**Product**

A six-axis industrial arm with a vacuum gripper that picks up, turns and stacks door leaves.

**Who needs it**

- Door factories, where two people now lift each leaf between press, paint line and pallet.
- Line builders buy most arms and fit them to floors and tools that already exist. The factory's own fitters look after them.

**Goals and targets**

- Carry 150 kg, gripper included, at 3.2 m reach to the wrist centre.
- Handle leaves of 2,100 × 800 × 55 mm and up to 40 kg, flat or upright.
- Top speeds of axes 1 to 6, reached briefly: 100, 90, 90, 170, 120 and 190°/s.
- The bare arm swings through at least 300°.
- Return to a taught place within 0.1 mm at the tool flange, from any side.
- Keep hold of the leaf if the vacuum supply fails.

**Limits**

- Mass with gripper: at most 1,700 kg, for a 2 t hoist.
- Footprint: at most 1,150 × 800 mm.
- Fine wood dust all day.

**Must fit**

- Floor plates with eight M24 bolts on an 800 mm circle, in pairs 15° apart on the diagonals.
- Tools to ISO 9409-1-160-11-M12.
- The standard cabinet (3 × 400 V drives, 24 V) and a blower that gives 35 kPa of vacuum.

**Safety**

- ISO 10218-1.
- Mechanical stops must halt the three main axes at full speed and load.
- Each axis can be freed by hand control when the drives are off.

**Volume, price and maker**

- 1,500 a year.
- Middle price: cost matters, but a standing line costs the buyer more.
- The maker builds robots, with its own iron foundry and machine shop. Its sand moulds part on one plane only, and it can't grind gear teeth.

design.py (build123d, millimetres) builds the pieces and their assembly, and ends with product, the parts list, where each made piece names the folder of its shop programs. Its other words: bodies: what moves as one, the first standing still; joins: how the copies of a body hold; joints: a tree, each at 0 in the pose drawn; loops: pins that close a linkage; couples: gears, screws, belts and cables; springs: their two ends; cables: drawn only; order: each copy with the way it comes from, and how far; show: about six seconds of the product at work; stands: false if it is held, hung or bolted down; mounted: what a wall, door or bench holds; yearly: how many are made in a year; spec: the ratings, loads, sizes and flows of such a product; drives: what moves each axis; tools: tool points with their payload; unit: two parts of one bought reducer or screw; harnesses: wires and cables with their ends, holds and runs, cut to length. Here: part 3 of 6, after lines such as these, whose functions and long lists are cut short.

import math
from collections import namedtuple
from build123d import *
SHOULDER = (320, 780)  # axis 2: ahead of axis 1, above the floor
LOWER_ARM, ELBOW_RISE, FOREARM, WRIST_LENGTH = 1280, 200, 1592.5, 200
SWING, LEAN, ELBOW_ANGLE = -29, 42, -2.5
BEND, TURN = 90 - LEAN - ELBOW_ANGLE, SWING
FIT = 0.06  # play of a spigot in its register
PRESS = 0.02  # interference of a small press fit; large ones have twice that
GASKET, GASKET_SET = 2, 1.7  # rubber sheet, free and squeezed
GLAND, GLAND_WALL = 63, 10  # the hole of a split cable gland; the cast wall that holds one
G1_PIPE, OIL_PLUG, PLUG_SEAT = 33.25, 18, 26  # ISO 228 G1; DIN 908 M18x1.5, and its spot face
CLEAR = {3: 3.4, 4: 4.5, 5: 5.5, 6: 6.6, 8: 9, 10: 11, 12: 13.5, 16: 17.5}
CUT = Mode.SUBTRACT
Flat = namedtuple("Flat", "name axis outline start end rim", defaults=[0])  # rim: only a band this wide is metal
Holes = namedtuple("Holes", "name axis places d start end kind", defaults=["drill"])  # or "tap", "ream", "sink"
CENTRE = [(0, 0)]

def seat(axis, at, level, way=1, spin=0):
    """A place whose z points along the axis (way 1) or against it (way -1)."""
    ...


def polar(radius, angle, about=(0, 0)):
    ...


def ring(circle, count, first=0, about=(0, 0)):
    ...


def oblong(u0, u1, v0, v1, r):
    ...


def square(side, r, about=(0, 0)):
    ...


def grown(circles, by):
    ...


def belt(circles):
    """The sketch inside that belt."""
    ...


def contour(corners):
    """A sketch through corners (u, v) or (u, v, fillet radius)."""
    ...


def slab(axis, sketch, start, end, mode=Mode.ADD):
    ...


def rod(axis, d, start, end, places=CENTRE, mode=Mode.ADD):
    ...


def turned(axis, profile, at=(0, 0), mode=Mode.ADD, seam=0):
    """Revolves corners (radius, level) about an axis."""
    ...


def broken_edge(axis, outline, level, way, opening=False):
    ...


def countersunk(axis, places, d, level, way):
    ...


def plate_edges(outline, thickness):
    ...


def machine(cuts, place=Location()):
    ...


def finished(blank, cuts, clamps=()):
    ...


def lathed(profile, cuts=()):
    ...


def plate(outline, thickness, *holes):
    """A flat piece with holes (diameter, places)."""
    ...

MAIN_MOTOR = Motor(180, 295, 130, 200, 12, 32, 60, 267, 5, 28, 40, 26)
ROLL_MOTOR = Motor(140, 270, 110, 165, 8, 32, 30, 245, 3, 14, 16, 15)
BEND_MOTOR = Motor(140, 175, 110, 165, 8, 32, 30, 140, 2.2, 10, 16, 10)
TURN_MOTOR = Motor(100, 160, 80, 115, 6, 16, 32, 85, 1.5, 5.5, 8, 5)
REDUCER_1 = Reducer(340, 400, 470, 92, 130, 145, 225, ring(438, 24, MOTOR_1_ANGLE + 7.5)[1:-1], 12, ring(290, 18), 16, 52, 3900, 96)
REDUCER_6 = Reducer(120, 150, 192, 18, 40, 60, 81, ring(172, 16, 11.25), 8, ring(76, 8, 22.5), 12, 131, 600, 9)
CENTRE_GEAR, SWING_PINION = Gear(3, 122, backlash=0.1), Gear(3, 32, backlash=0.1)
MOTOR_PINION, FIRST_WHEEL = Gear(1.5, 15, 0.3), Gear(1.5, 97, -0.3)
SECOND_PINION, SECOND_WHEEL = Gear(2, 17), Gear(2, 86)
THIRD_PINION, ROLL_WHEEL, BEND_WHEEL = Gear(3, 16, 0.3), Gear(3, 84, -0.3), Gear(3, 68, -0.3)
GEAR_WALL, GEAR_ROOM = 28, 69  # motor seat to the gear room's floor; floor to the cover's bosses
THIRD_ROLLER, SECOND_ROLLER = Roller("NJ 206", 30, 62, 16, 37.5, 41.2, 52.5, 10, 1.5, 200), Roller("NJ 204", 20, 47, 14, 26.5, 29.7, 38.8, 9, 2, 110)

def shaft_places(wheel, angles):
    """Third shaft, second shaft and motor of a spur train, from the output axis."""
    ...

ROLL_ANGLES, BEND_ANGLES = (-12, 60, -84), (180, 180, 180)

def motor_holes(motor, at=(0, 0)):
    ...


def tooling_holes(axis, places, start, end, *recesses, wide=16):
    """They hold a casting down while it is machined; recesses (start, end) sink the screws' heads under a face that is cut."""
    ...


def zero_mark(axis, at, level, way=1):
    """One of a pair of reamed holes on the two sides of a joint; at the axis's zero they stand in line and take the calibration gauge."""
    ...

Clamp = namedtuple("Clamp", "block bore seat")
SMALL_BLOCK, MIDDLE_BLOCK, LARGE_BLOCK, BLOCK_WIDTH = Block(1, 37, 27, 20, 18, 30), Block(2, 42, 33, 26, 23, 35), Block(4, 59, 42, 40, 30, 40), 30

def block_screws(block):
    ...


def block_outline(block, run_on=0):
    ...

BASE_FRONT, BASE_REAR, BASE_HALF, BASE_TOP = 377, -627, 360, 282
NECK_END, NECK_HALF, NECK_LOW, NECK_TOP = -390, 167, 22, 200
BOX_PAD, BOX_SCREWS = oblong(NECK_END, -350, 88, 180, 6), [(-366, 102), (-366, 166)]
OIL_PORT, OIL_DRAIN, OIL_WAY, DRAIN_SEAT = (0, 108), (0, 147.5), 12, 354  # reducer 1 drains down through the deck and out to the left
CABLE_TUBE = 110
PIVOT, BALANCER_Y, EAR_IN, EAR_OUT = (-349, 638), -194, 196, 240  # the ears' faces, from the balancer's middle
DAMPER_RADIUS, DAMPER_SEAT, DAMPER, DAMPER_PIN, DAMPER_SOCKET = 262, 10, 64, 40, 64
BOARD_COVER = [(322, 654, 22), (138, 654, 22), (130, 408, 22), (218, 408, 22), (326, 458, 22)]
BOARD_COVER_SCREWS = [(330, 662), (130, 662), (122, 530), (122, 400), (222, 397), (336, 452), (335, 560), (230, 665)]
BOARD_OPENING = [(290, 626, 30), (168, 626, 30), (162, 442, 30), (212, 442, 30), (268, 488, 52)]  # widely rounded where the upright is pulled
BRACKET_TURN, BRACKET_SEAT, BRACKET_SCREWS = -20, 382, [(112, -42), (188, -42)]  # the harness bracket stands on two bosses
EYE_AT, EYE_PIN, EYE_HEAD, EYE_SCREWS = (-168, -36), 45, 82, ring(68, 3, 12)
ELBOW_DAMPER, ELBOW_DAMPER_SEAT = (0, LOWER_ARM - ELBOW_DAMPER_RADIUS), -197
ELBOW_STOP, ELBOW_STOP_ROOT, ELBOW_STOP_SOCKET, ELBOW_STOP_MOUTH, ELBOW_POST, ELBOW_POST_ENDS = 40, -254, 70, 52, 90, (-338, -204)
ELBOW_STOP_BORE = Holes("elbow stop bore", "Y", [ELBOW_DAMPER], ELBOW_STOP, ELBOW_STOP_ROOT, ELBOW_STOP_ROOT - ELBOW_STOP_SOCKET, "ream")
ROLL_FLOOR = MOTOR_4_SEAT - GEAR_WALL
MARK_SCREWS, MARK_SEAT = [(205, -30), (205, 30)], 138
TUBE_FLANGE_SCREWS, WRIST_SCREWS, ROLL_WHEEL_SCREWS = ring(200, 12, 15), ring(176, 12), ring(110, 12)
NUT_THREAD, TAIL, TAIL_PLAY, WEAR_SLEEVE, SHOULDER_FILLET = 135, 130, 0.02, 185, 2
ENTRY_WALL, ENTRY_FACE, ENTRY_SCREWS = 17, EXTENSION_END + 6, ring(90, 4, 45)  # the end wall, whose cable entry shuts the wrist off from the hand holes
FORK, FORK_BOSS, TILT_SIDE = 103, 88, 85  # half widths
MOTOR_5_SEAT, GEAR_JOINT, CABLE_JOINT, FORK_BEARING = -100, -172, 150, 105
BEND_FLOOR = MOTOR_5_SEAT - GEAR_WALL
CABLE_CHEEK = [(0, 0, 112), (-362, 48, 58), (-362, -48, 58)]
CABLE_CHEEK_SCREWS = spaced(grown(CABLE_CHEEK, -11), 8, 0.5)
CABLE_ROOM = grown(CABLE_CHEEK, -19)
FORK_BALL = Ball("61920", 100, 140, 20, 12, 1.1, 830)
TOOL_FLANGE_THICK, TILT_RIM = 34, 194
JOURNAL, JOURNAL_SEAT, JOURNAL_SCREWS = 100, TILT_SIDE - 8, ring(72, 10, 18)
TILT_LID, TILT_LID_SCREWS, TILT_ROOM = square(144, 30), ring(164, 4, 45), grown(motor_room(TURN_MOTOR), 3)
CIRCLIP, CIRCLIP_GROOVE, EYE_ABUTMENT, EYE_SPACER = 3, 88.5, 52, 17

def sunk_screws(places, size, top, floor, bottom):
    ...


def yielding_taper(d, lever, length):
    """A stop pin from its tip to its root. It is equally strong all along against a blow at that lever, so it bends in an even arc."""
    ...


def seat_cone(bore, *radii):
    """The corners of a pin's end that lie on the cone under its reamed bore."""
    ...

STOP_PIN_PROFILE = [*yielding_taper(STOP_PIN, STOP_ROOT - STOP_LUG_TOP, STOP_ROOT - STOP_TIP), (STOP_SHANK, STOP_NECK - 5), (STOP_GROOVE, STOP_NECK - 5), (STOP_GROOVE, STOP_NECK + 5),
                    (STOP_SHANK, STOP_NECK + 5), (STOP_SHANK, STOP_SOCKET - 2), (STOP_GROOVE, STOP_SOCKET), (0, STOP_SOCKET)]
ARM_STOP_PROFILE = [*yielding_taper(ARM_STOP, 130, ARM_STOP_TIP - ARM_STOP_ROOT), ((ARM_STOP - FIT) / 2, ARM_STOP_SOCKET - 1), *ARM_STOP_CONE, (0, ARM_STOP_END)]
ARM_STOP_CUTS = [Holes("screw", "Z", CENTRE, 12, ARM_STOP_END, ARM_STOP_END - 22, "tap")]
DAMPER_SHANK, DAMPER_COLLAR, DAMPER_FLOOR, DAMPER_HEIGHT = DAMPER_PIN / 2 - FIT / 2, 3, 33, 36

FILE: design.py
DAMPER_PIN_PROFILE = [(0, -DAMPER_SOCKET), (18.5, -DAMPER_SOCKET), (DAMPER_SHANK, 2 - DAMPER_SOCKET), (DAMPER_SHANK, 0), (24, 0), (24, DAMPER_COLLAR), (DAMPER_SHANK, DAMPER_COLLAR),
                      (DAMPER_SHANK, DAMPER_FLOOR - 1), (19, DAMPER_FLOOR), (0, DAMPER_FLOOR)]
ELBOW_STOP_LEVER, ELBOW_STOP_TIP, ELBOW_DAMPER_BORE = 82, ELBOW_DAMPER_SEAT + DAMPER_FLOOR, 24
ELBOW_STOP_CONE = seat_cone(ELBOW_STOP_BORE, 18, 12)
ELBOW_STOP_PROFILE = [*yielding_taper(ELBOW_STOP, ELBOW_STOP_LEVER, ELBOW_STOP_TIP - ELBOW_STOP_ROOT), ((ELBOW_STOP - FIT) / 2, ELBOW_STOP_SOCKET - 1), *ELBOW_STOP_CONE, (0, ELBOW_STOP_CONE[1][1])]
CABLE_TUBE_PROFILE = [(51, -8), (56, -8), (56.8, -7), (56.8, 0), (CABLE_TUBE / 2 - FIT / 2, 0), (CABLE_TUBE / 2 - FIT / 2, 254), (53.5, 258), (51, 258), (49.5, 255), (49.5, -5)]
SLEEVE_SEAT = 84
CABLE_SLEEVE_PROFILE = [(39, 12), (41, 12), (SLEEVE_SEAT / 2 - FIT / 2, 14), (SLEEVE_SEAT / 2 - FIT / 2, 41), (45, 41), (45, 95), (43.5, 98), (40, 98), (38, 95), (38, 13)]
FORK_SHIM = 1  # picked at assembly, in steps of 0.025, so that the fork is sprung in by 0.2 and preloads its bearings
TRUNNION_SHOULDER = FORK_BEARING + FORK_BALL.width + FORK_SHIM - JOURNAL_SEAT
TRUNNION_HEAD, TRUNNION_LENGTH = 120, 70  # the outer seal runs on its head
SEAL_LAND, JOURNAL_LAND = JOURNAL / 2 - 0.01, FORK - JOURNAL_SEAT  # radius and length of a journal's pilot and seal land
JOURNAL_FIT = (JOURNAL + PRESS) / 2  # m5
TRUNNION_PROFILE = [(23, 0), (SEAL_LAND - 0.5, 0), (SEAL_LAND, 0.5), (SEAL_LAND, JOURNAL_LAND), (JOURNAL_FIT, JOURNAL_LAND + 1), (JOURNAL_FIT, TRUNNION_SHOULDER),
                    (TRUNNION_HEAD / 2 - 1.5, TRUNNION_SHOULDER), (TRUNNION_HEAD / 2, TRUNNION_SHOULDER + 2), (TRUNNION_HEAD / 2, TRUNNION_LENGTH - 3), (TRUNNION_HEAD / 2 - 1.5, TRUNNION_LENGTH),
                    (24, TRUNNION_LENGTH), (22, TRUNNION_LENGTH - 3), (22, 1)]
TRUNNION_CUTS = sunk_screws(JOURNAL_SCREWS, 12, TRUNNION_LENGTH, 44, 0)
# ISO 9409-1-160-11-M12
TOOL_CIRCLE, TOOL_RECESS, TOOL_DOWEL = 160, 100, 12
TOOL_HOLES = ring(TOOL_CIRCLE, 12)
TOOL_FLANGE_PROFILE = [(0, -TOOL_FLANGE_THICK), (60, -TOOL_FLANGE_THICK), (60, -TOOL_FLANGE_THICK - 3), (61, -TOOL_FLANGE_THICK - 4), (99, -TOOL_FLANGE_THICK - 4), (100, -TOOL_FLANGE_THICK - 3),
                       (100, -1), (99, 0), (TOOL_RECESS / 2 + 1, 0), (TOOL_RECESS / 2, -1), (TOOL_RECESS / 2, -8), (0, -8)]
TOOL_FLANGE_CUTS = [*sunk_screws(REDUCER_6.out_holes, 12, -8, -20.5, -TOOL_FLANGE_THICK),
                    Holes("tool screws", "Z", TOOL_HOLES[1:], 12, 0, -TOOL_FLANGE_THICK - 8, "tap"), Holes("tool dowel", "Z", TOOL_HOLES[:1], TOOL_DOWEL, 0, -14, "ream"),
                    zero_mark("X", (0, -28), 100)]


def make_stop_pin():
    return lathed(STOP_PIN_PROFILE)


def make_arm_stop_pin():
    return lathed(ARM_STOP_PROFILE, ARM_STOP_CUTS)


def make_elbow_stop_pin():
    return lathed(ELBOW_STOP_PROFILE)


def make_damper_pin():
    return lathed(DAMPER_PIN_PROFILE)


def make_cable_tube():
    return lathed(CABLE_TUBE_PROFILE)


def make_cable_sleeve():
    return lathed(CABLE_SLEEVE_PROFILE)


def make_wrist_trunnion():
    return lathed(TRUNNION_PROFILE, TRUNNION_CUTS)


def make_tool_flange():
    return lathed(TOOL_FLANGE_PROFILE, TOOL_FLANGE_CUTS)


# ---------------------------------------------------------------- Gears, with z from the gear room's floor
def tip(gear):
    return gear.module * (gear.teeth / 2 + 1 + gear.shift)


def tooth_gaps(gear, start, end):
    """Cuts 20 degree involute teeth."""
    pitch = gear.module * gear.teeth / 2
    pressure = math.radians(20)
    base, root = pitch * math.cos(pressure), tip(gear) - 2.25 * gear.module
    half = (gear.module * (math.pi / 2 - 2 * gear.shift * math.tan(pressure)) + gear.backlash) / (2 * pitch)

    def flank(r, side):
        roll = math.acos(min(base / r, 1))
        return polar(r, side * math.degrees(half + math.tan(roll) - roll - math.tan(pressure) + pressure))

    low, high = max(base, root + 0.3 * gear.module), tip(gear) + 0.2
    with BuildSketch(mode=Mode.PRIVATE) as gap:
        with BuildLine():
            for side in (1, -1):
                for shares in ((0, 0.33, 1),) if gear.teeth > 40 else ((0, 0.1, 0.3), (0.3, 0.6, 1)):
                    ThreePointArc(*(flank(low + share * (high - low), side) for share in shares))
                Line(flank(low, side), (root, 0.62 * flank(low, side)[1]))
            Line((root, 0.62 * flank(low, 1)[1]), (root, 0.62 * flank(low, -1)[1]))
            Polyline(flank(high, 1), (high + 1, 0), flank(high, -1))
        make_face()
    cutter = slab("Z", gap.face(), start, end, Mode.PRIVATE)
    with PolarLocations(0, gear.teeth):
        add(cutter, mode=CUT)

def geared(profile, gear, face, keyway=None, cuts=()):
    """A turned blank with teeth over the levels of face; keyway: width, and depth from the axis."""
    with BuildPart() as piece:
        turned("Z", profile)
        tooth_gaps(gear, *face)
        if keyway:
            Box(keyway[1], keyway[0], 400, align=(Align.MIN, Align.CENTER, Align.CENTER), mode=CUT)
        machine(cuts)
    return piece.part


def wheel_profile(gear, bore, face):
    a, b = face
    return [(bore / 2 + 0.5, a), (tip(gear) - 0.5, a), (tip(gear), a + 0.5), (tip(gear), b - 0.5), (tip(gear) - 0.5, b), (bore / 2 + 0.5, b), (bore / 2, b - 0.5), (bore / 2, a + 0.5)]


def key_seat(d, middle):
    return Flat("key seat", "X", [(0, middle - 5, 4), (0, middle + 5, 4)], d / 2 + 0.2, d / 2 - 4)


# At rated torque the last stage's flanks carry 1180 MPa, of the 1500 that they bear for good.
PINION_FACE, FIRST_FACE, SECOND_PINION_FACE, SECOND_FACE, THIRD_FACE, OUTPUT_FACE = (2, 27), (4, 26), (41, 66), (43, 65), (2, 43), (3, 41)
FIRST_BORE, SECOND_BORE, SHANK, CROSS_PIN = 24, 34, 18, -10
SECOND_JOURNAL, THIRD_JOURNAL = (SECOND_ROLLER.bore + PRESS / 2) / 2, (THIRD_ROLLER.bore + PRESS) / 2  # k5 and m6
SHAFT_SHIM = GEAR_ROOM - THIRD_ROLLER.proud - SECOND_FACE[1]  # between the second wheel and its bearing
FIRST_FIT, SECOND_FIT = (FIRST_BORE + 0.04) / 2, (SECOND_BORE + 0.06) / 2  # the wheels are shrunk on; the fits carry the peak torque, the keys secure them
FIRST_KEYWAY, SECOND_KEYWAY, SWING_KEYWAY = (8, FIRST_BORE / 2 + 3.3), (8, SECOND_BORE / 2 + 3.3), (10, 19.3)  # for DIN 6885 keys 8 x 7 and 10 x 8
MOTOR_PINION_PROFILE = [(0, -24), (8, -24), (SHANK / 2 + 0.01, -23), (SHANK / 2 + 0.01, 2), (tip(MOTOR_PINION), 2), (tip(MOTOR_PINION), 26), (tip(MOTOR_PINION) - 1, 27), (0, 27)]
MOTOR_PINION_CUTS = [Holes("cross pin", "X", [(0, CROSS_PIN)], 5, 9.2, -10, "ream")]
SECOND_SHAFT_PROFILE = [(0, -12), (9, -12), (SECOND_JOURNAL, -11), (SECOND_JOURNAL, 2), (11.5, 2), (FIRST_FIT, 2.5), (FIRST_FIT, 26), (14.3, 26), (14.3, 41), (tip(SECOND_PINION), 41),
                        (tip(SECOND_PINION), 65.5), (tip(SECOND_PINION) - 0.5, 66), (13, 66), (13, 67), (SECOND_JOURNAL, 67), (SECOND_JOURNAL, 80), (9, 81), (0, 81)]
THIRD_SHAFT_PROFILE = [(0, -14), (14, -14), (THIRD_JOURNAL, -13), (THIRD_JOURNAL, THIRD_ROLLER.proud), (20, THIRD_ROLLER.proud), (20, 2),
                       (tip(THIRD_PINION) - 1, 2), (tip(THIRD_PINION), 3), (tip(THIRD_PINION), 43), (SECOND_FIT, 43),
                       (SECOND_FIT, 64), (16.6, 64.4), (THIRD_JOURNAL, 64.4), (THIRD_JOURNAL, 82), (14, 83), (0, 83)]
SECOND_SHAFT_CUTS, THIRD_SHAFT_CUTS = [key_seat(FIRST_BORE, 14.5)], [key_seat(SECOND_BORE, 54.5)]
FIRST_WHEEL_PROFILE, SECOND_WHEEL_PROFILE = wheel_profile(FIRST_WHEEL, FIRST_BORE, FIRST_FACE), wheel_profile(SECOND_WHEEL, SECOND_BORE, SECOND_FACE)
ROLL_WHEEL_PROFILE = [(SLEEVE_SEAT / 2, 9), (TAIL / 2, 9), (TAIL / 2, OUTPUT_FACE[0] + 0.5), (TAIL / 2 + 0.5, OUTPUT_FACE[0]), *wheel_profile(ROLL_WHEEL, SLEEVE_SEAT, OUTPUT_FACE)[1:-1]]
ROLL_WHEEL_CUTS = sunk_screws(ROLL_WHEEL_SCREWS, 10, OUTPUT_FACE[1], 28, 9) + tooling_holes("Z", ring(200, 4), OUTPUT_FACE[1], 1)
HUB_END, HUB_SHOULDER = BEND_FLOOR + JOURNAL_SEAT, BEND_FLOOR + FORK_BEARING + FORK_BALL.width
BEND_WHEEL_PROFILE = [(0, HUB_END), (SEAL_LAND - 0.5, HUB_END), (SEAL_LAND, HUB_END + 0.5), (SEAL_LAND, HUB_END + JOURNAL_LAND), (JOURNAL_FIT, HUB_END + JOURNAL_LAND + 1),
                      (JOURNAL_FIT, HUB_SHOULDER), (56, HUB_SHOULDER), (56, OUTPUT_FACE[0]), *wheel_profile(BEND_WHEEL, 0, OUTPUT_FACE)[1:5], (0, OUTPUT_FACE[1])]
BEND_WHEEL_GRIP = 23  # the level under its screws' heads
BEND_WHEEL_CUTS = [*sunk_screws(JOURNAL_SCREWS, 12, OUTPUT_FACE[1], BEND_WHEEL_GRIP, HUB_END), Holes("lightening holes", "Z", ring(150, 12), 25, OUTPUT_FACE[1], 0)]
SWING_FACE, SWING_SET_SCREW = (-64, -33), -20  # from the motor's flange
SWING_PINION_PROFILE = [*wheel_profile(SWING_PINION, MAIN_MOTOR.shaft, SWING_FACE)[:5], (28, -33), (28, -9), (27, -8), (16.5, -8), (16, -8.5), (16, -63.5)]
SWING_PINION_CUTS = [Holes("set screw", "X", [(0, SWING_SET_SCREW)], 8, 28, 15, "tap")]


def make_motor_pinion():
    return geared(MOTOR_PINION_PROFILE, MOTOR_PINION, PINION_FACE, cuts=MOTOR_PINION_CUTS)


def make_first_wheel():
    return geared(FIRST_WHEEL_PROFILE, FIRST_WHEEL, FIRST_FACE, FIRST_KEYWAY)


def make_second_pinion_shaft():
    return geared(SECOND_SHAFT_PROFILE, SECOND_PINION, SECOND_PINION_FACE, cuts=SECOND_SHAFT_CUTS)


def make_second_wheel():
    return geared(SECOND_WHEEL_PROFILE, SECOND_WHEEL, SECOND_FACE, SECOND_KEYWAY)


def make_third_pinion_shaft():
    return geared(THIRD_SHAFT_PROFILE, THIRD_PINION, THIRD_FACE, cuts=THIRD_SHAFT_CUTS)


def make_roll_wheel():
    return geared(ROLL_WHEEL_PROFILE, ROLL_WHEEL, OUTPUT_FACE, cuts=ROLL_WHEEL_CUTS)


def make_bend_wheel():
    return geared(BEND_WHEEL_PROFILE, BEND_WHEEL, OUTPUT_FACE, cuts=BEND_WHEEL_CUTS)


def make_swing_pinion():
    return geared(SWING_PINION_PROFILE, SWING_PINION, SWING_FACE, SWING_KEYWAY, SWING_PINION_CUTS)


def in_mesh(driver, spin, direction, follower):
    """How far a gear is turned to mesh with a driver that has a tooth gap at spin."""
    return direction + 180 - 180 / follower.teeth + (direction - spin) * driver.teeth / follower.teeth


def train_places(floor, wheel, angles, spin=0):
    """Third shaft, second shaft and motor pinion, with their teeth in mesh."""
    third = in_mesh(wheel, spin, angles[0], THIRD_PINION)
    second = in_mesh(SECOND_WHEEL, third, angles[1], SECOND_PINION)
    spins = third, second, in_mesh(FIRST_WHEEL, second, angles[2], MOTOR_PINION)
    return [floor * Pos(*at) * Rot(0, 0, spin) for at, spin in zip(shaft_places(wheel, angles), spins)]


# ---------------------------------------------------------------- Sheet pieces and boards
SHEET, BOX_BEND = 3, 4
BOX_REAR, BOX_FRONT = -592, -352
BOX_WALL, BOX_GLAND, BOX_RIM, BOX_RIM_WIDTH = -397, (0, 85), 6, 18  # the inside of the front wall; the welded rim under the lid
BOX_INSIDE = oblong(BOX_REAR, BOX_WALL, -NECK_HALF, NECK_HALF, BOX_BEND)
BOX_MOUTH = oblong(BOX_REAR + BOX_RIM_WIDTH, BOX_WALL - BOX_RIM_WIDTH, BOX_RIM_WIDTH - NECK_HALF, NECK_HALF - BOX_RIM_WIDTH, 10)
BOX_LID = oblong(BASE_REAR, BOX_FRONT, -184, 184, 10)
BOX_LID_CUTS = plate_edges(BOX_LID, SHEET)
LID_SCREWS = [(x, y) for x in (BOX_REAR + 9, BOX_WALL - 9) for y in (-156, -52, 52, 156)]
POWER_SOCKET, SIGNAL_SOCKET, EARTH_STUD = (-20, 82), (85, 82), (-125, 160)  # y, z on the box's rear
POWER_CUTOUT, POWER_SCREWS, SIGNAL_CUTOUT, SIGNAL_SCREWS = (84, 36), [(u, v) for u in (-52, 52) for v in (-16, 16)], 26, ring(45, 4, 45)
BRAKE_BOARD_AT, BRAKE_BOARD, MEASURING_BOARD_AT, MEASURING_BOARD = (174, 507), (60, 160), (259, 538), (100, 144)
BUTTONS, BOARD_STANDOFF, BOARD_THICK = [(0, 20 * k - 50) for k in range(6)], 10, 1.6
BATTERY_AT, BATTERY_SCREWS, VENTS = (236, 631), [(-42, 0), (42, 0)], [(170, 614), (302, 636)]
KEYPAD, KEYPAD_THICK, GUARD, GUARD_SCREWS = [(0, -60, 18), (0, 60, 18)], 3, 8, [(0, -68), (0, 68)]


def shifted(places, by):
    return [(u + by[0], v + by[1]) for u, v in places]


def board_holes(size):
    return [(sx * (size[0] / 2 - 5), sy * (size[1] / 2 - 5)) for sx in (1, -1) for sy in (1, 0, -1)]


STANDOFFS = shifted(board_holes(BRAKE_BOARD), BRAKE_BOARD_AT) + shifted(board_holes(MEASURING_BOARD), MEASURING_BOARD_AT)
SOCKET_SCREWS = shifted(POWER_SCREWS, POWER_SOCKET) + shifted(SIGNAL_SCREWS, SIGNAL_SOCKET)


def make_connector_box():
    def plan(t):
        return contour([(BOX_FRONT, NECK_HALF + t), (BOX_REAR - t, NECK_HALF + t, BOX_BEND + t), (BOX_REAR - t, -NECK_HALF - t, BOX_BEND + t), (BOX_FRONT, -NECK_HALF - t)])

    (y, z), (wide, high) = POWER_SOCKET, POWER_CUTOUT
    with BuildPart() as box:
        slab("Z", plan(SHEET), NECK_LOW, NECK_TOP)
        slab("Z", plan(0), NECK_LOW, NECK_TOP, CUT)
        slab("X", belt(oblong(y - wide / 2, y + wide / 2, z - high / 2, z + high / 2, 3)), BOX_REAR, BOX_REAR - SHEET, CUT)
        rod("X", SIGNAL_CUTOUT, BOX_REAR, BOX_REAR - SHEET, [SIGNAL_SOCKET], CUT)
        rod("X", CLEAR[4], BOX_REAR, BOX_REAR - SHEET, SOCKET_SCREWS, CUT)
        rod("X", CLEAR[6], BOX_REAR, BOX_REAR - SHEET, [EARTH_STUD], CUT)
        rod("Y", CLEAR[8] + 1, -200, 200, BOX_SCREWS, CUT)
    return box.part


def box_plan(front):
    return contour([(front, NECK_HALF), (BOX_REAR, NECK_HALF, BOX_BEND), (BOX_REAR, -NECK_HALF, BOX_BEND), (front, -NECK_HALF)])


def make_connector_box_floor():
    """Floor and front wall, welded tight into the box."""
    front, floor = BOX_WALL + SHEET, NECK_LOW + SHEET
    section = [(BOX_REAR, NECK_LOW), (front, NECK_LOW, BOX_BEND + SHEET), (front, NECK_TOP), (BOX_WALL, NECK_TOP), (BOX_WALL, floor, BOX_BEND), (BOX_REAR, floor)]
    with BuildPart() as tray:
        slab("Y", contour(section), -NECK_HALF, NECK_HALF)
        fillet(tray.edges().filter_by(Axis.Z).group_by(Axis.X)[0], BOX_BEND)
        rod("X", GLAND, BOX_WALL, front, [BOX_GLAND], CUT)
    return tray.part


def make_connector_box_rim():
    return plate(box_plan(BOX_WALL) - belt(BOX_MOUTH), BOX_RIM, (6, LID_SCREWS))


def make_connector_box_gasket():
    return plate(belt(grown(BOX_INSIDE, SHEET)) - belt(BOX_MOUTH), GASKET, (CLEAR[6], LID_SCREWS))


def box_lid_blank():
    return plate(belt(BOX_LID), SHEET, (CLEAR[6], LID_SCREWS))


def make_connector_box_lid():
    return finished(box_lid_blank(), BOX_LID_CUTS)


def make_board_cover():
    return plate(belt(BOARD_COVER), SHEET, (CLEAR[6], BOARD_COVER_SCREWS), (10, shifted(BUTTONS, BRAKE_BOARD_AT)), (16, VENTS), (3, STANDOFFS + shifted(BATTERY_SCREWS, BATTERY_AT)),
                 (4, shifted(GUARD_SCREWS, BRAKE_BOARD_AT)))


def make_board_cover_gasket():
    return plate(belt(BOARD_COVER) - belt(BOARD_OPENING), GASKET, (CLEAR[6], BOARD_COVER_SCREWS))


def make_button_guard():
    """Each key lies 6 mm down a well of its own, where only a fingertip reaches it."""
    return plate(belt(KEYPAD), GUARD, (16, BUTTONS), (CLEAR[4], GUARD_SCREWS))


def make_tilt_lid_gasket():
    return plate(belt(TILT_LID) - belt(TILT_ROOM), GASKET, (CLEAR[6], TILT_LID_SCREWS))


def make_cable_cover_gasket():
    return plate(belt(CABLE_CHEEK) - belt(CABLE_ROOM), GASKET, (CLEAR[6], CABLE_CHEEK_SCREWS))


# The bracket's mast holds the harness on axis 1, so that 0.54 m of it share the twist; its post holds the loop round axis 2
BRACKET_THICK, BRACKET_FACE, BRACKET_TOE, BRACKET_FOOT = 6, -9, -60, (95, 205)
BRACKET_KNEE, MAST_TOP, POST_TOP = BRACKET_SEAT + 2 * BRACKET_THICK, (0, 655), (190, 480)
BRACKET_CLAMPS = MAST_CLAMP, LOOP_CLAMP = [Clamp(LARGE_BLOCK, 30, seat("Y", MAST_TOP, BRACKET_FACE, 1, -90)), Clamp(LARGE_BLOCK, 28, seat("Y", POST_TOP, BRACKET_FACE - BRACKET_THICK, -1))]


def bracket_outline(bottom):
    (near, far), mast, post = BRACKET_FOOT, MAST_TOP[1], POST_TOP[1]
    return contour([(near, bottom), (far, bottom), (far, post + 32, 5), (far - BLOCK_WIDTH, post + 32, 5), (far - BLOCK_WIDTH, 440, 12), (140, 440, 12),
                    (32, mast - 20, 20), (32, mast + 16, 5), (-32, mast + 16, 5), (-32, mast - 20, 20), (near, 408, 20)])


def make_harness_bracket():
    back, top = BRACKET_FACE - BRACKET_THICK, BRACKET_SEAT + BRACKET_THICK
    foot = [(BRACKET_TOE, BRACKET_SEAT), (BRACKET_FACE, BRACKET_SEAT, 2 * BRACKET_THICK), (BRACKET_FACE, BRACKET_KNEE + 2), (back, BRACKET_KNEE + 2), (back, top, BRACKET_THICK), (BRACKET_TOE, top)]
    with BuildPart() as bracket:
        slab("X", contour(foot), *BRACKET_FOOT)
        slab("Y", bracket_outline(BRACKET_KNEE), back, BRACKET_FACE)
        rod("Z", CLEAR[8], BRACKET_SEAT, top, BRACKET_SCREWS, CUT)
    return finished(bracket.part, [], BRACKET_CLAMPS)


def make_calibration_mark():
    """Its notch lines up with the mark on the forearm's collar at axis 4's zero."""
    return plate(contour([(186, -50, 6), (270, -50, 6), (270, -4), (262, 0), (270, 4), (270, 50, 6), (186, 50, 6)]), SHEET, (CLEAR[8], MARK_SCREWS))


def board_outline(size):
    return oblong(-size[0] / 2, size[0] / 2, -size[1] / 2, size[1] / 2, 2)


def bare_board(size):
    return plate(belt(board_outline(size)), BOARD_THICK, (3.2, board_holes(size)))


def make_brake_release_board():
    return bare_board(BRAKE_BOARD)


def make_measurement_board():
    return bare_board(MEASURING_BOARD)


# ---------------------------------------------------------------- Gripper, from the flange's face with x along the door
ADAPTER, COLUMN, COLUMN_FOOT, GRIPPER_PLATE = 25, (150, 100, 8, 10), -198, 10  # sections: width, height, wall, corner
BEAM, RAIL, TAIL_BEAM = (40, 60, 3, 6), (60, 60, 3, 6), (40, 40, 3, 6)
BEAM_LEVEL = COLUMN_FOOT - GRIPPER_PLATE - BEAM[1] / 2
GRIPPER_MIDDLE, RAIL_X, BEAM_Y, PAD_Y, RAIL_LENGTH = 60, 590, 150, 230, 580
BEAM_LENGTH, STOP_BEAM_LENGTH, TAIL_BEAM_LENGTH, PADDLE_LENGTH = 2 * RAIL_X - RAIL[0], 450, 490, 210
STOP_LINK, STOP_LINK_ANGLE, PADDLE_ANGLE, STOP_BOLT, PADDLE_BOLT, LINK_THICK = 180, 22, 68, 30, 30, 6
PAD, PAD_THICK, FOAM, PAD_OFFSET, PAD_PORT, STUD_X = (320, 130), 20, 20, 75, 55, 48
PAD_SWITCH, SWITCH_CLAMP = 6, Clamp(SMALL_BLOCK, 12, seat("Z", (-85, 112), GRIPPER_PLATE))
DOOR, DOOR_AT, DOOR_TOP = (2100, 800, 55), 160, -412
PAD_TOP = DOOR_TOP + FOAM + PAD_THICK
ADAPTER_SCREWS = [TOOL_HOLES[k] for k in (2, 3, 4, 8, 9, 10)]
PORT_Y, PORT_LEVEL, MAIN_PORT_LEVEL, AIR_PORT_X, GUSSET_Y = 22, -62, -130, 45, 25
ADAPTER_PROFILE = [(0, -ADAPTER), (104, -ADAPTER), (105, 1 - ADAPTER), (105, -1), (104, 0), (TOOL_RECESS / 2 - FIT / 2, 0), (TOOL_RECESS / 2 - FIT / 2, 5), (TOOL_RECESS / 2 - 1, 6), (0, 6)]
ADAPTER_CUTS = [Holes("screws", "Z", ADAPTER_SCREWS, CLEAR[12], 0, -ADAPTER - 1), Holes("dowel", "Z", TOOL_HOLES[:1], TOOL_DOWEL, 0, -14, "ream")]
COLUMN_CUTS = [*[Holes("pad ports", "X", [(y, PORT_LEVEL) for y in (PORT_Y, -PORT_Y)], G1_PIPE, s * 75, s * 61, "tap") for s in (1, -1)],
               Holes("main port", "Y", [(0, MAIN_PORT_LEVEL)], G1_PIPE, 50, 36, "tap"), Holes("blow-off port", "Y", [(AIR_PORT_X, MAIN_PORT_LEVEL)], 12, 50, 36, "tap")]
PAD_STUDS = [(-PAD_OFFSET + s * STUD_X, 0) for s in (1, -1)]
PAD_CUTS = [Holes("studs", "Z", PAD_STUDS, 12, PAD_THICK, -4, "tap"), Holes("port", "Z", [(PAD_PORT, 0)], G1_PIPE, PAD_THICK, -5, "tap"),
            Holes("switch port", "Z", [(PAD_SWITCH, 0)], 12, PAD_THICK, -4, "tap")]
PAD_OUTLINE = oblong(-PAD[0] / 2, PAD[0] / 2, -PAD[1] / 2, PAD[1] / 2, 12)
PAD_EDGES = plate_edges(PAD_OUTLINE, PAD_THICK)
STOP_BEAM_CUTS = [Holes("bolt", "Y", [(STOP_BEAM_LENGTH - STOP_BOLT, 0)], CLEAR[10], 30, -31)]
PADDLE_CUTS = [Holes("bolt", "Y", [(PADDLE_BOLT, 0)], CLEAR[10], 30, -31)]
BEAM_CUTS = [Holes("weld vent", "Z", CENTRE, 5, -30, -26)]
FOOT_PLATE_OUTLINE, KEY_HOLE = oblong(-120, 120, -156, 156, 10), 22
FOOT_PLATE_CUTS = plate_edges(FOOT_PLATE_OUTLINE, GRIPPER_PLATE)
KEY_HOLE_MOUTHS = [countersunk("Z", ADAPTER_SCREWS, KEY_HOLE, level, way) for level, way in ((GRIPPER_PLATE, 1), (0, -1))]


def tube_outlines(section):
    wide, high, wall, corner = section
    outside = oblong(-wide / 2, wide / 2, -high / 2, high / 2, corner)
    return outside, grown(outside, -wall)


def open_end(section, level, way):
    """A sawn end that stays open is broken outside and inside."""
    outside, inside = tube_outlines(section)
    return [broken_edge("X", outside, level, way), broken_edge("X", inside, level, way, opening=True)]


RAIL_CUTS = open_end(RAIL, RAIL_LENGTH / 2, 1) + open_end(RAIL, -RAIL_LENGTH / 2, -1)
STOP_BEAM_END, TAIL_BEAM_END = open_end(RAIL, STOP_BEAM_LENGTH, 1), open_end(TAIL_BEAM, TAIL_BEAM_LENGTH, 1)


def box_tube(axis, section, start, end, cuts=()):
    outside, inside = tube_outlines(section)
    with BuildPart() as tube:
        slab(axis, belt(outside), start, end)
        slab(axis, belt(inside), start, end, CUT)
        machine(cuts)
    return tube.part


def make_gripper_adapter():
    return lathed(ADAPTER_PROFILE, ADAPTER_CUTS)


def make_gripper_column():
    """Closed by the adapter and the foot plate, it is the vacuum manifold."""
    return box_tube("Z", COLUMN, COLUMN_FOOT, -ADAPTER, COLUMN_CUTS)


def foot_plate_blank():
    return plate(belt(FOOT_PLATE_OUTLINE), GRIPPER_PLATE, (KEY_HOLE, ADAPTER_SCREWS))


def make_gripper_foot_plate():
    return finished(foot_plate_blank(), FOOT_PLATE_CUTS + KEY_HOLE_MOUTHS, [SWITCH_CLAMP])


def make_gusset():
    return plate(contour([(0, 0), (34, 0), (34, 8), (6, 70), (0, 70)]), LINK_THICK)


def make_long_beam():
    return box_tube("X", BEAM, -BEAM_LENGTH / 2, BEAM_LENGTH / 2, BEAM_CUTS)


def make_cross_rail():
    return box_tube("X", RAIL, -RAIL_LENGTH / 2, RAIL_LENGTH / 2, RAIL_CUTS)


def make_stop_beam():
    return box_tube("X", RAIL, 0, STOP_BEAM_LENGTH, STOP_BEAM_CUTS + STOP_BEAM_END)


def make_tail_beam():
    return box_tube("X", TAIL_BEAM, 0, TAIL_BEAM_LENGTH, TAIL_BEAM_END)


def make_paddle():
    return box_tube("X", RAIL, -PADDLE_LENGTH / 2, PADDLE_LENGTH / 2, PADDLE_CUTS)


def make_paddle_link():
    return plate(belt([(0, 0, 26), (STOP_LINK, 0, 26)]), LINK_THICK, (CLEAR[10], [(0, 0), (STOP_LINK, 0)]))


def make_hanger():
    return plate(belt(oblong(-68, 68, -25, 25, 6)), GRIPPER_PLATE, (CLEAR[12], [(STUD_X, 0), (-STUD_X, 0)]))


def make_suction_plate():
    return finished(plate(belt(PAD_OUTLINE), PAD_THICK), PAD_CUTS + PAD_EDGES)


def make_suction_foam():
    """Its tongue shuts the studs' holes off from the vacuum. At 35 kPa four pads lift 2400 N."""
    with BuildPart() as foam:
        slab("Z", belt(PAD_OUTLINE), 0, FOAM)
        slab("Z", belt(oblong(PAD_STUDS[1][0] + 15, PAD[0] / 2 - 24, 24 - PAD[1] / 2, PAD[1] / 2 - 24, 12)), 0, FOAM, CUT)
        slab("Z", belt([(*at, 15) for at in PAD_STUDS]), 0, FOAM)
    return foam.part


def make_door_leaf():
    with BuildPart() as door:
        Box(*DOOR, align=(Align.CENTER, Align.CENTER, Align.MAX))
        with Locations((110, -DOOR[1] / 2, -DOOR[2] / 2)):
            Box(310, 160, 30, mode=CUT)  # the lock's mortise
    return door.part


# ---------------------------------------------------------------- Bought units
def o_ring_groove(mean, level, way):
    turned("Z", [(mean / 2 - 2, level), (mean / 2 + 2, level), (mean / 2 + 2, level + way * 2.4), (mean / 2 - 2, level + way * 2.4)], mode=CUT)


def motor_flange(motor):
    return {12: 18, 8: 13, 6: 11}[motor.screw]


def motor_section(motor, half):
    """A square whose corners are notched to let a key reach the flange's screws."""
    notch = motor.circle / math.sqrt(8) - SCREW_HEAD[motor.screw][0] / 2 - 3
    quarter = [(half, notch, 4), (notch, notch, 7), (notch, half, 4)]
    return contour([(c * u - s * v, s * u + c * v, r) for c, s in ((1, 0), (0, 1), (-1, 0), (0, -1)) for u, v, r in quarter])


def motor_sockets(motor):
    """The mouths of the sockets for power, for brake and thermistor, and for the resolver. Motor 6 has one gland with flying leads."""
    if motor is BEND_MOTOR:  # on its end, toward the cable cover
        return [seat("Z", (22, v), motor.length + 4) for v in (42, -8, 14)]
    return [seat("X", (v, motor.socket), motor.side / 2 + 4) for v in ((0,) if motor is TURN_MOTOR else (0, -28, 28))]


def make_motor_stator(motor):
    half, end, gap = motor.side / 2, motor.length, 0.56 * motor.side
    with BuildPart() as stator:
        slab("Z", belt(square(motor.side, 0.15 * motor.side)), 0, motor_flange(motor))
        turned("Z", [(0, 0), (motor.pilot / 2 - FIT / 2, 0), (motor.pilot / 2 - FIT / 2, -3), (motor.pilot / 2 - 1, -4), (0, -4)])
        slab("Z", motor_section(motor, half - 4), 0, end - 3)
        slab("Z", motor_section(motor, half - 2), end - 56, end - 8)  # connection box, under its lid
        slab("Z", motor_section(motor, half - 2), end - 7, end - 3)
        with Locations((0, 0, (end - 30) / 2)), PolarLocations(half - 4, 4), GridLocations(1, 0.36 * motor.side, 1, 2):
            Box(6, 5, end - 110, mode=CUT)  # two flutes in each flank
        rod("Z", CLEAR[motor.screw], 0, motor_flange(motor), motor_holes(motor), CUT)
        rod("Z", 8.5, end - 3, end, ring(motor.side - 26, 4))
        for mouth, d in zip(motor_sockets(motor), (28, 16, 16)):
            with Locations(mouth):
                Cylinder(d / 2, 14, align=(Align.CENTER, Align.CENTER, Align.MAX))
                Hole(d / 2 - 2, 1)
        rod("Z", motor.shaft + FIT, -4, end - 18, mode=CUT)
        rod("Z", gap, 24, end - 78, mode=CUT)
        rod("Z", gap, end - 70, end - 42, mode=CUT)
        rod("Z", motor.shaft + 24, end - 38, end - 22, mode=CUT)
        o_ring_groove(motor.pilot + 10, 0, 1)
    return stator.part


def shaft_key(motor):
    """Width, and height from the axis."""
    return (10, 19) if motor.shaft == 32 else (5, 10)


def make_motor_rotor(motor):
    with BuildPart() as rotor:
        turned("Z", [(0, -motor.reach), (motor.shaft / 2 - 1, -motor.reach), (motor.shaft / 2, 1 - motor.reach), (motor.shaft / 2, motor.length - 20), (0, motor.length - 20)])
        rod("Z", 0.56 * motor.side - 1.6, 24.1, motor.length - 78.1)
        if motor in (ROLL_MOTOR, BEND_MOTOR):  # bored for the pinion's shank
            rod("Z", SHANK, -motor.reach, -2, mode=CUT)
            rod("X", 5, -20, 20, [(0, -GEAR_WALL - CROSS_PIN)], CUT)
        else:
            wide, high = shaft_key(motor)
            slab("X", belt([(0, wide - motor.reach, wide / 2 - 0.01), (0, -14, wide / 2 - 0.01)]), 0, high)
    return rotor.part


def make_motor_brake(motor):
    return lathed([(r, motor.length - z) for r, z in ((motor.shaft / 2 + 0.5, 70), (0.28 * motor.side, 70), (0.28 * motor.side, 42), (motor.shaft / 2 + 0.5, 42))])


def make_motor_resolver(motor):
    return lathed([(motor.shaft / 2 + r, motor.length - z) for r, z in ((0.5, 38), (12, 38), (12, 22), (0.5, 22))])


def pin_ring(unit, play):
    """Where a reducer's case reaches between the carrier's halves, from the output's side."""
    r, waist = unit.carrier / 2 + play, 0.44 * unit.carrier + play
    return [(r, 0.42 * unit.length + play), (waist, 0.42 * unit.length + play), (waist, 0.66 * unit.length - play), (r, 0.66 * unit.length - play)]


def input_radius(unit):
    return 69 if unit is REDUCER_1 else 17 if unit is REDUCER_6 else 25


def make_reducer_case(unit):
    bore, body = unit.carrier / 2 + 0.01, unit.case / 2 - FIT / 2
    with BuildPart() as case:
        turned("Z", [(bore, 9), (body - 2, 9), (body, 11), (body, unit.under), (unit.flange / 2, unit.under), (unit.flange / 2, unit.seat), (body, unit.seat),
                     (body, unit.length - 1), (body - 1, unit.length), (bore, unit.length), *pin_ring(unit, 0.01)[::-1]])
        rod("Z", CLEAR[unit.case_screw], unit.under, unit.seat, unit.case_holes, CUT)
        o_ring_groove(unit.case + 7, unit.seat, -1)
    return case.part


DECK_RING = 243  # the O-ring that keeps reducer 1's oil from the base's screw holes


def make_reducer_carrier(unit):
    r, hub, floor = unit.carrier / 2 - FIT / 2, input_radius(unit) + FIT / 2, 0.55 * unit.length
    hollow = 58 if unit is REDUCER_1 else 0
    groove = [(DECK_RING / 2 + side, deep) for side, deep in ((-2, 0), (-2, 2.4), (2, 2.4), (2, 0))] if hollow else []
    return lathed([(hollow, 0), *groove, (r - 1, 0), (r, 1), *pin_ring(unit, -FIT / 2), (r, unit.length - 2), (hub, unit.length - 2), (hub, floor + 4.05), (hub + 3, floor + 4.05), (hub + 3, floor - 0.05), (hollow, floor - 0.05)],
                  [Holes("output screws", "Z", unit.out_holes, unit.out_screw, 0, output_thread(unit), "tap"), Holes("oil port", "Z", [OIL_PORT] if hollow else [], OIL_WAY, 0, unit.length)])


def output_thread(unit):
    return 30 if unit.out_screw == 16 else 20


def make_reducer_input(unit, motor):
    hub, floor = input_radius(unit), 0.55 * unit.length
    collar = [(hub + 3, floor), (hub + 3, floor + 4), (hub, floor + 4)]
    if unit is REDUCER_1:
        return geared([(58, floor), *collar, (hub, 172), (165, 172), (165, 163), (tip(CENTRE_GEAR), 163), (tip(CENTRE_GEAR), 190), (165, 190), (165, 182), (58, 182)], CENTRE_GEAR, (163, 190))
    (wide, high), deep = shaft_key(motor), unit.motor - motor.reach - 2
    with BuildPart() as gear:
        turned("Z", [(0, floor), *collar, (hub, unit.motor - 8), (motor.shaft / 2 + 0.01, unit.motor - 8), (motor.shaft / 2 + 0.01, deep), (0, deep)])
        with Locations((0, 0, deep)):
            Box(high + 0.3, wide, motor.reach, align=(Align.MIN, Align.CENTER, Align.MIN), mode=CUT)
    return gear.part


Taper = namedtuple("Taper", "name bore outside width cup cone corner grams")
FRONT_TAPER, REAR_TAPER = Taper("32930", 150, 210, 38, 30, 38, 2.5, 3900), Taper("32928", 140, 190, 32, 25, 32, 2, 2500)


def raceway(bearing, level):
    return bearing.outside / 2 - 0.14 * (bearing.outside - bearing.bore) / 2 - (bearing.cup - level) / 4


def make_taper_cup(bearing):
    return lathed([(raceway(bearing, 0), 0), (bearing.outside / 2, 0, 1), (bearing.outside / 2, bearing.cup), (raceway(bearing, bearing.cup), bearing.cup)])


def make_taper_cone(bearing):
    """The inner ring with its rollers, and with their cage, which stands proud of its small end."""
    front, cage = bearing.width - bearing.cone, raceway(bearing, 0) - 1
    return lathed([(bearing.bore / 2, front), (cage - 4, front), (cage - 4, front - 2), (cage, front - 2), (raceway(bearing, 2) - 0.04, 2), (raceway(bearing, bearing.cup) - 0.04, bearing.cup),
                   (raceway(bearing, 0), bearing.width), (bearing.bore / 2, bearing.width, bearing.corner)])


def make_ball_outer_ring(bearing):
    pitch = (bearing.bore + bearing.outside) / 4
    land = pitch + bearing.ball / 3
    with BuildPart() as outer:
        turned("Z", [(land, 0), (bearing.outside / 2, 0, bearing.corner), (bearing.outside / 2, bearing.width, bearing.corner), (land, bearing.width)])
        with Locations((0, 0, bearing.width / 2)):
            Torus(pitch, bearing.ball / 2 + 0.02, mode=CUT)
    return outer.part


def make_ball_inner_ring(bearing):
    pitch = (bearing.bore + bearing.outside) / 4
    land = pitch - bearing.ball / 3
    with BuildPart() as inner:
        turned("Z", [(bearing.bore / 2, 0, bearing.corner), (land, 0), (land, bearing.width), (bearing.bore / 2, bearing.width, bearing.corner)])
        with Locations((0, 0, bearing.width / 2)):
            Torus(pitch, bearing.ball / 2)
    return inner.part


def make_circlip():
    r, lugs = CIRCLIP_GROOVE / 2, [(side * 9, -37.5) for side in (1, -1)]
    with BuildPart() as clip:
        with BuildSketch():
            Circle(r)
            with Locations((0, -1.5)):
                Circle(r - 5.7, mode=CUT)
            with Locations(*lugs):
                Circle(4)
                Circle(1.75, mode=CUT)
            Rectangle(11, 2 * r, align=(Align.CENTER, Align.MAX), mode=CUT)
        extrude(amount=CIRCLIP)
    return clip.part


def make_roller_inner_ring(bearing):
    """From the end that leads into the rollers to its lip."""
    track, lip = bearing.raceway / 2, (bearing.width + bearing.roller) / 2
    return lathed([(bearing.bore / 2, 0, 0.6), (track - 0.7, 0), (track, 2), (track, lip), (bearing.lip / 2, lip), (bearing.lip / 2, bearing.width), (bearing.bore / 2, bearing.width, 1)])


def make_roller_outer_ring(bearing):
    """With its rollers and their cage."""
    track, near, far = bearing.raceway / 2 + 0.025, (bearing.width - bearing.roller) / 2, (bearing.width + bearing.roller) / 2
    return lathed([(bearing.rib / 2, 0), (bearing.outside / 2, 0, 1), (bearing.outside / 2, bearing.width, 1), (bearing.rib / 2, bearing.width),
                   (bearing.rib / 2, far), (track, far), (track, near), (bearing.rib / 2, near)])


def make_shaft_seal(d, outside, width):
    r, lip = outside / 2 + 0.1, d / 2 - 0.3
    return lathed([(d / 2 + 1, 0), (r, 0), (r, width), (r - 2.5, width), (r - 2.5, 2.5), (d / 2 + 3, 2.5), (d / 2 + 3, width - 1), (lip, width - 2), (lip, width - 4)])


def make_wear_sleeve():
    return lathed([(WEAR_SLEEVE / 2, 0, 1), (95, 0), (95, 17), (94, 20), (WEAR_SLEEVE / 2, 20)])


def make_o_ring(mean):
    with BuildPart() as seal:
        Torus(mean / 2, 1.5)
    return seal.part


def make_locknut():
    with BuildPart() as nut:
        turned("Z", [(NUT_THREAD / 2, 0), (80, 0), (87.5, 5), (87.5, 22), (NUT_THREAD / 2, 22)])
        with PolarLocations(87.5, 4):
            Box(12, 14, 50, mode=CUT)
    return nut.part


SCREW_HEAD = {3: (5.5, 2.5), 4: (7, 3), 6: (10, 5), 8: (13, 6), 10: (16, 8), 12: (18, 10), 16: (24, 14)}  # ISO 4762: head, key


def hexagon(flats, start, end, mode=Mode.ADD):
    slab("Z", contour(ring(flats / math.cos(math.pi / 6), 6)), start, end, mode)


def make_screw(d, length):
    head, key = SCREW_HEAD[d]
    with BuildPart() as screw:
        turned("Z", [(0, -length), (d / 2 - 0.6, -length), (d / 2, 0.6 - length), (d / 2, 0), (head / 2, 0), (head / 2, 0.9 * d), (head / 2 - 0.09 * d, d), (0, d)])
        hexagon(key, 0.45 * d, d, CUT)
    return screw.part


def make_pin(d, length):
    return lathed([(0, 0), (0.4 * d, 0), (d / 2, d / 10), (d / 2, length - d / 10), (0.4 * d, length), (0, length)])


def make_diamond_pin(d, length, shank):
    """Its head is relieved along x, so that it only clocks the piece that a round pin or a spigot locates."""
    tight, r, land = (d + PRESS) / 2, (d - PRESS) / 2, d / 8
    with BuildPart() as pin:
        turned("Z", [(0, 0), (0.4 * d, 0), (tight, d / 10), (tight, shank), (r, shank), (r, length - d / 10), (0.4 * d, length), (0, length)])
        for s in (1, -1):
            slab("Z", contour([(s * land, d / 2), (s * 0.4 * d, 0), (s * land, -d / 2), (s * d, -d / 2), (s * d, d / 2)]), shank, length, CUT)
    return pin.part


def make_stud(d, length, key=0):
    with BuildPart() as stud:
        turned("Z", [(0, 0), (d / 2, 0), (d / 2, 0.8 - length), (d / 2 - 0.8, -length), (0, -length)])
        if key:
            hexagon(key, -key, 0, CUT)
    return stud.part


NUT = {4: (7, 3.2, 5), 6: (10, 5.2, 7.2), 10: (16, 8.4, 11.4), 12: (18, 10.8, 14)}  # flats, height, height with a nylon insert


def make_nut(d, locking=False):
    flats, high, insert = NUT[d]
    with BuildPart() as nut:
        hexagon(flats, 0, high)
        if locking:
            turned("Z", [(0, high), (0.47 * flats, high), (0.4 * flats, insert), (0, insert)])
        Hole(d / 2)
    return nut.part


def make_grease_nipple():
    with BuildPart() as nipple:
        rod("Z", 12, -8, 0)
        hexagon(14, 0, 4)
        turned("Z", [(0, 2), (1, 2), (4, 4), (0, 4)], mode=CUT)
    return nipple.part


GLAND_FLANGE, GLAND_NOSE = 8, 5

def make_gland(bundle, wall):
    """Its halves close round a slit insert with a hole for each cable, and snap into the wall."""
    r = GLAND / 2 - 0.1
    return lathed([(bundle / 2, -wall - GLAND_NOSE, 2), (r - 1.5, -wall - GLAND_NOSE), (r + 0.6, -wall - 0.6), (r + 0.6, -wall), (r, -wall), (r, 0), (38, 0), (38, GLAND_FLANGE, 2), (bundle / 2, GLAND_FLANGE, 2)])


ENTRY_THICK = 17


def make_cable_entry():
    """Its halves close round slit inserts that grip each cable, and are screwed down on their own seal."""
    return plate(belt(square(84, 10)), ENTRY_THICK, (19, CENTRE), (CLEAR[6], ENTRY_SCREWS))


def make_block_clamp(clamp):
    block = clamp.block
    with BuildPart() as body:
        slab("Z", belt(block_outline(block)), 0, block.height)
        rod("X", clamp.bore, -BLOCK_WIDTH, BLOCK_WIDTH, [(0, block.height / 2)], CUT)
        rod("Z", CLEAR[6], 0, block.grip, block_screws(block), CUT)
        rod("Z", 11, block.grip, block.height, block_screws(block), CUT)
    return body.part


TIE_MOUNT = 6


def make_tie_mount():
    with BuildPart() as mount:
        slab("Z", belt(square(28, 2)), 0, 2)
        slab("Z", belt(oblong(-4, 4, -7, 7, 1)), 2, TIE_MOUNT)
        with Locations((0, 0, 3.25)):
            Box(10, 6, 2.5, mode=CUT)
    return mount.part


def make_mark_cap():
    return lathed([(0, -6), (2.8, -6), (3.1, -5), (3.1, 0), (12, 0), (12, 3, 2), (0, 3)])


def make_cup_plug():
    return lathed([(0, 0), (8.05, 0, 1.5), (8.05, 6), (7, 6), (7, 1, 0.5), (0, 1)])


def make_sealing_plug():
    return lathed([(0, 0), (3.9, 0), (3.7, 9), (3.1, 12), (0, 12)])


def make_standoff(d, flats, length, stud):
    with BuildPart() as post:
        hexagon(flats, 0, length)
        rod("Z", d, -stud, 0)
        rod("Z", d, length - 2.6 * d, length, mode=CUT)
    return post.part


def make_oil_plug():
    with BuildPart() as plug:
        rod("Z", OIL_PLUG, -12, 0)
        rod("Z", 23, 0, 4)
        hexagon(8, -3.5, 4, CUT)
    return plug.part


def make_key():
    return plate(belt([(-5, 0, 4), (5, 0, 4)]), 7)


def make_damper(bore):
    return lathed([(bore / 2, DAMPER_COLLAR), (DAMPER / 2, DAMPER_COLLAR), (DAMPER / 2, DAMPER_HEIGHT, 4), (0, DAMPER_HEIGHT), (0, DAMPER_FLOOR), (bore / 2, DAMPER_FLOOR)])


def make_power_socket():
    wide, high = POWER_CUTOUT
    with BuildPart() as socket:
        add(plate(belt(oblong(-58, 58, -22, 22, 4)), 5, (CLEAR[4], POWER_SCREWS)))
        slab("Z", belt(oblong(0.5 - wide / 2, wide / 2 - 0.5, 0.5 - high / 2, high / 2 - 0.5, 3)), -16, 28)
        slab("Z", belt(oblong(4 - wide / 2, wide / 2 - 4, 4 - high / 2, high / 2 - 4, 2)), 10, 28, CUT)
    return socket.part


def make_signal_socket():
    with BuildPart() as socket:
        add(plate(belt(square(42, 4)), 5, (CLEAR[4], SIGNAL_SCREWS)))
        rod("Z", SIGNAL_CUTOUT - 1, -16, 24)
        rod("Z", 20, 10, 24, mode=CUT)
    return socket.part


def make_button_strip():
    with BuildPart() as strip:
        add(plate(belt(KEYPAD), KEYPAD_THICK, (CLEAR[4], GUARD_SCREWS)))
        rod("Z", 17, 0, 2.2, BUTTONS, CUT)  # each key hangs in a thin web
        rod("Z", 13, 3, 5, BUTTONS)
        rod("Z", 6, -7.5, 3, BUTTONS)
    return strip.part


def make_vent_plug():
    return lathed([(0, -6), (7.3, -6), (8.6, -SHEET - 0.4), (8.6, -SHEET), (8, -SHEET), (8, 0), (13, 0), (13, 4, 2), (0, 4)])


def make_battery():
    with BuildPart() as pack:
        add(plate(belt(oblong(-48, 48, -8, 8, 4)), 5, (CLEAR[3], BATTERY_SCREWS)))
        slab("Z", belt(oblong(-35, 35, -17, 17, 6)), 0, 36)
    return pack.part


NIPPLE, AIR_FITTING, HOLDER_RISE = 45, 24, 46
CHECK_VALVE, FLOW_VALVE, BLOW_OFF_VALVE, VACUUM_SWITCH = 50, 28, 30, 60


def make_valve(length):
    with BuildPart() as valve:
        rod("Z", G1_PIPE, -10, 0)
        hexagon(41, 0, length)
        rod("Z", G1_PIPE, length - 14, length, mode=CUT)
        Hole(13)
    return valve.part


def make_blow_off_valve():
    with BuildPart() as valve:
        rod("Z", 12, -8, 0)
        hexagon(19, 0, BLOW_OFF_VALVE)
        rod("Z", 12, BLOW_OFF_VALVE - 12, BLOW_OFF_VALVE, mode=CUT)
        rod("Z", 8, -8, BLOW_OFF_VALVE - 14, mode=CUT)
    return valve.part


def make_vacuum_switch():
    with BuildPart() as switch:
        rod("Z", 12, -8, VACUUM_SWITCH)
        hexagon(19, 0, 8)
        rod("Z", 18, 8, VACUUM_SWITCH - 10)
    return switch.part


def make_hose_nipple(barb):
    with BuildPart() as nipple:
        rod("Z", G1_PIPE, -10, 0)
        hexagon(36, 0, 10)
        rod("Z", barb, 10, NIPPLE)
        Hole(13)
    return nipple.part


def make_hose_clamp(d):
    with BuildPart() as clamp:
        rod("Z", d + 1.2, 0, 9)
        rod("X", 9, -11, 11, [(d / 2 + 4.5, 4.5)])
        Hole(d / 2 - 0.2)
    return clamp.part


def make_air_fitting():
    with BuildPart() as fitting:
        rod("Z", 12, -8, 0)
        hexagon(19, 0, 8)
        rod("Z", 18, 8, AIR_FITTING)
        Hole(4)
    return fitting.part


def make_hose_holder():
    with BuildPart() as holder:
        turned("X", [(26, -13, 3), (36, -13, 3), (36, 13, 3), (26, 13, 3)], (0, HOLDER_RISE))
        rod("Z", 22, 0, 14)
        rod("Z", 8, -13, 0)
    return holder.part


# ---------------------------------------------------------------- Where the links stand
BASE = Location()
FRAME = Rot(0, 0, SWING)
LOWER = FRAME * Pos(SHOULDER[0], 0, SHOULDER[1]) * Rot(0, LEAN, 0)
ELBOW = LOWER * Pos(0, 0, LOWER_ARM) * Rot(0, ELBOW_ANGLE, 0)
FORE = ELBOW * Pos(0, 0, ELBOW_RISE)
WRIST = FORE * Pos(FOREARM, 0, 0)
TILT = WRIST * Rot(0, BEND, 0)
TOOL = TILT * Pos(WRIST_LENGTH, 0, 0) * Rot(TURN, 0, 0) * Rot(0, -90, 0)
PULL = (FRAME.inverse() * LOWER * Pos(EYE_AT[0], 0, EYE_AT[1])).position - Vector(PIVOT[0], 0, PIVOT[1])
CAN = FRAME * Pos(PIVOT[0], BALANCER_Y, PIVOT[1]) * Rot(0, -math.degrees(math.atan2(PULL.Z, PULL.X)), 0)
EYE = CAN * Pos(PULL.length, 0, 0)
ROLL_TRAIN, BEND_TRAIN = FORE * seat("X", (0, 0), ROLL_FLOOR, -1), WRIST * seat("Y", (0, 0), BEND_FLOOR, -1)
THIRDS, SECONDS, PINIONS = zip(train_places(ROLL_TRAIN, ROLL_WHEEL, [-a for a in ROLL_ANGLES]), train_places(BEND_TRAIN, BEND_WHEEL, BEND_ANGLES, -BEND))
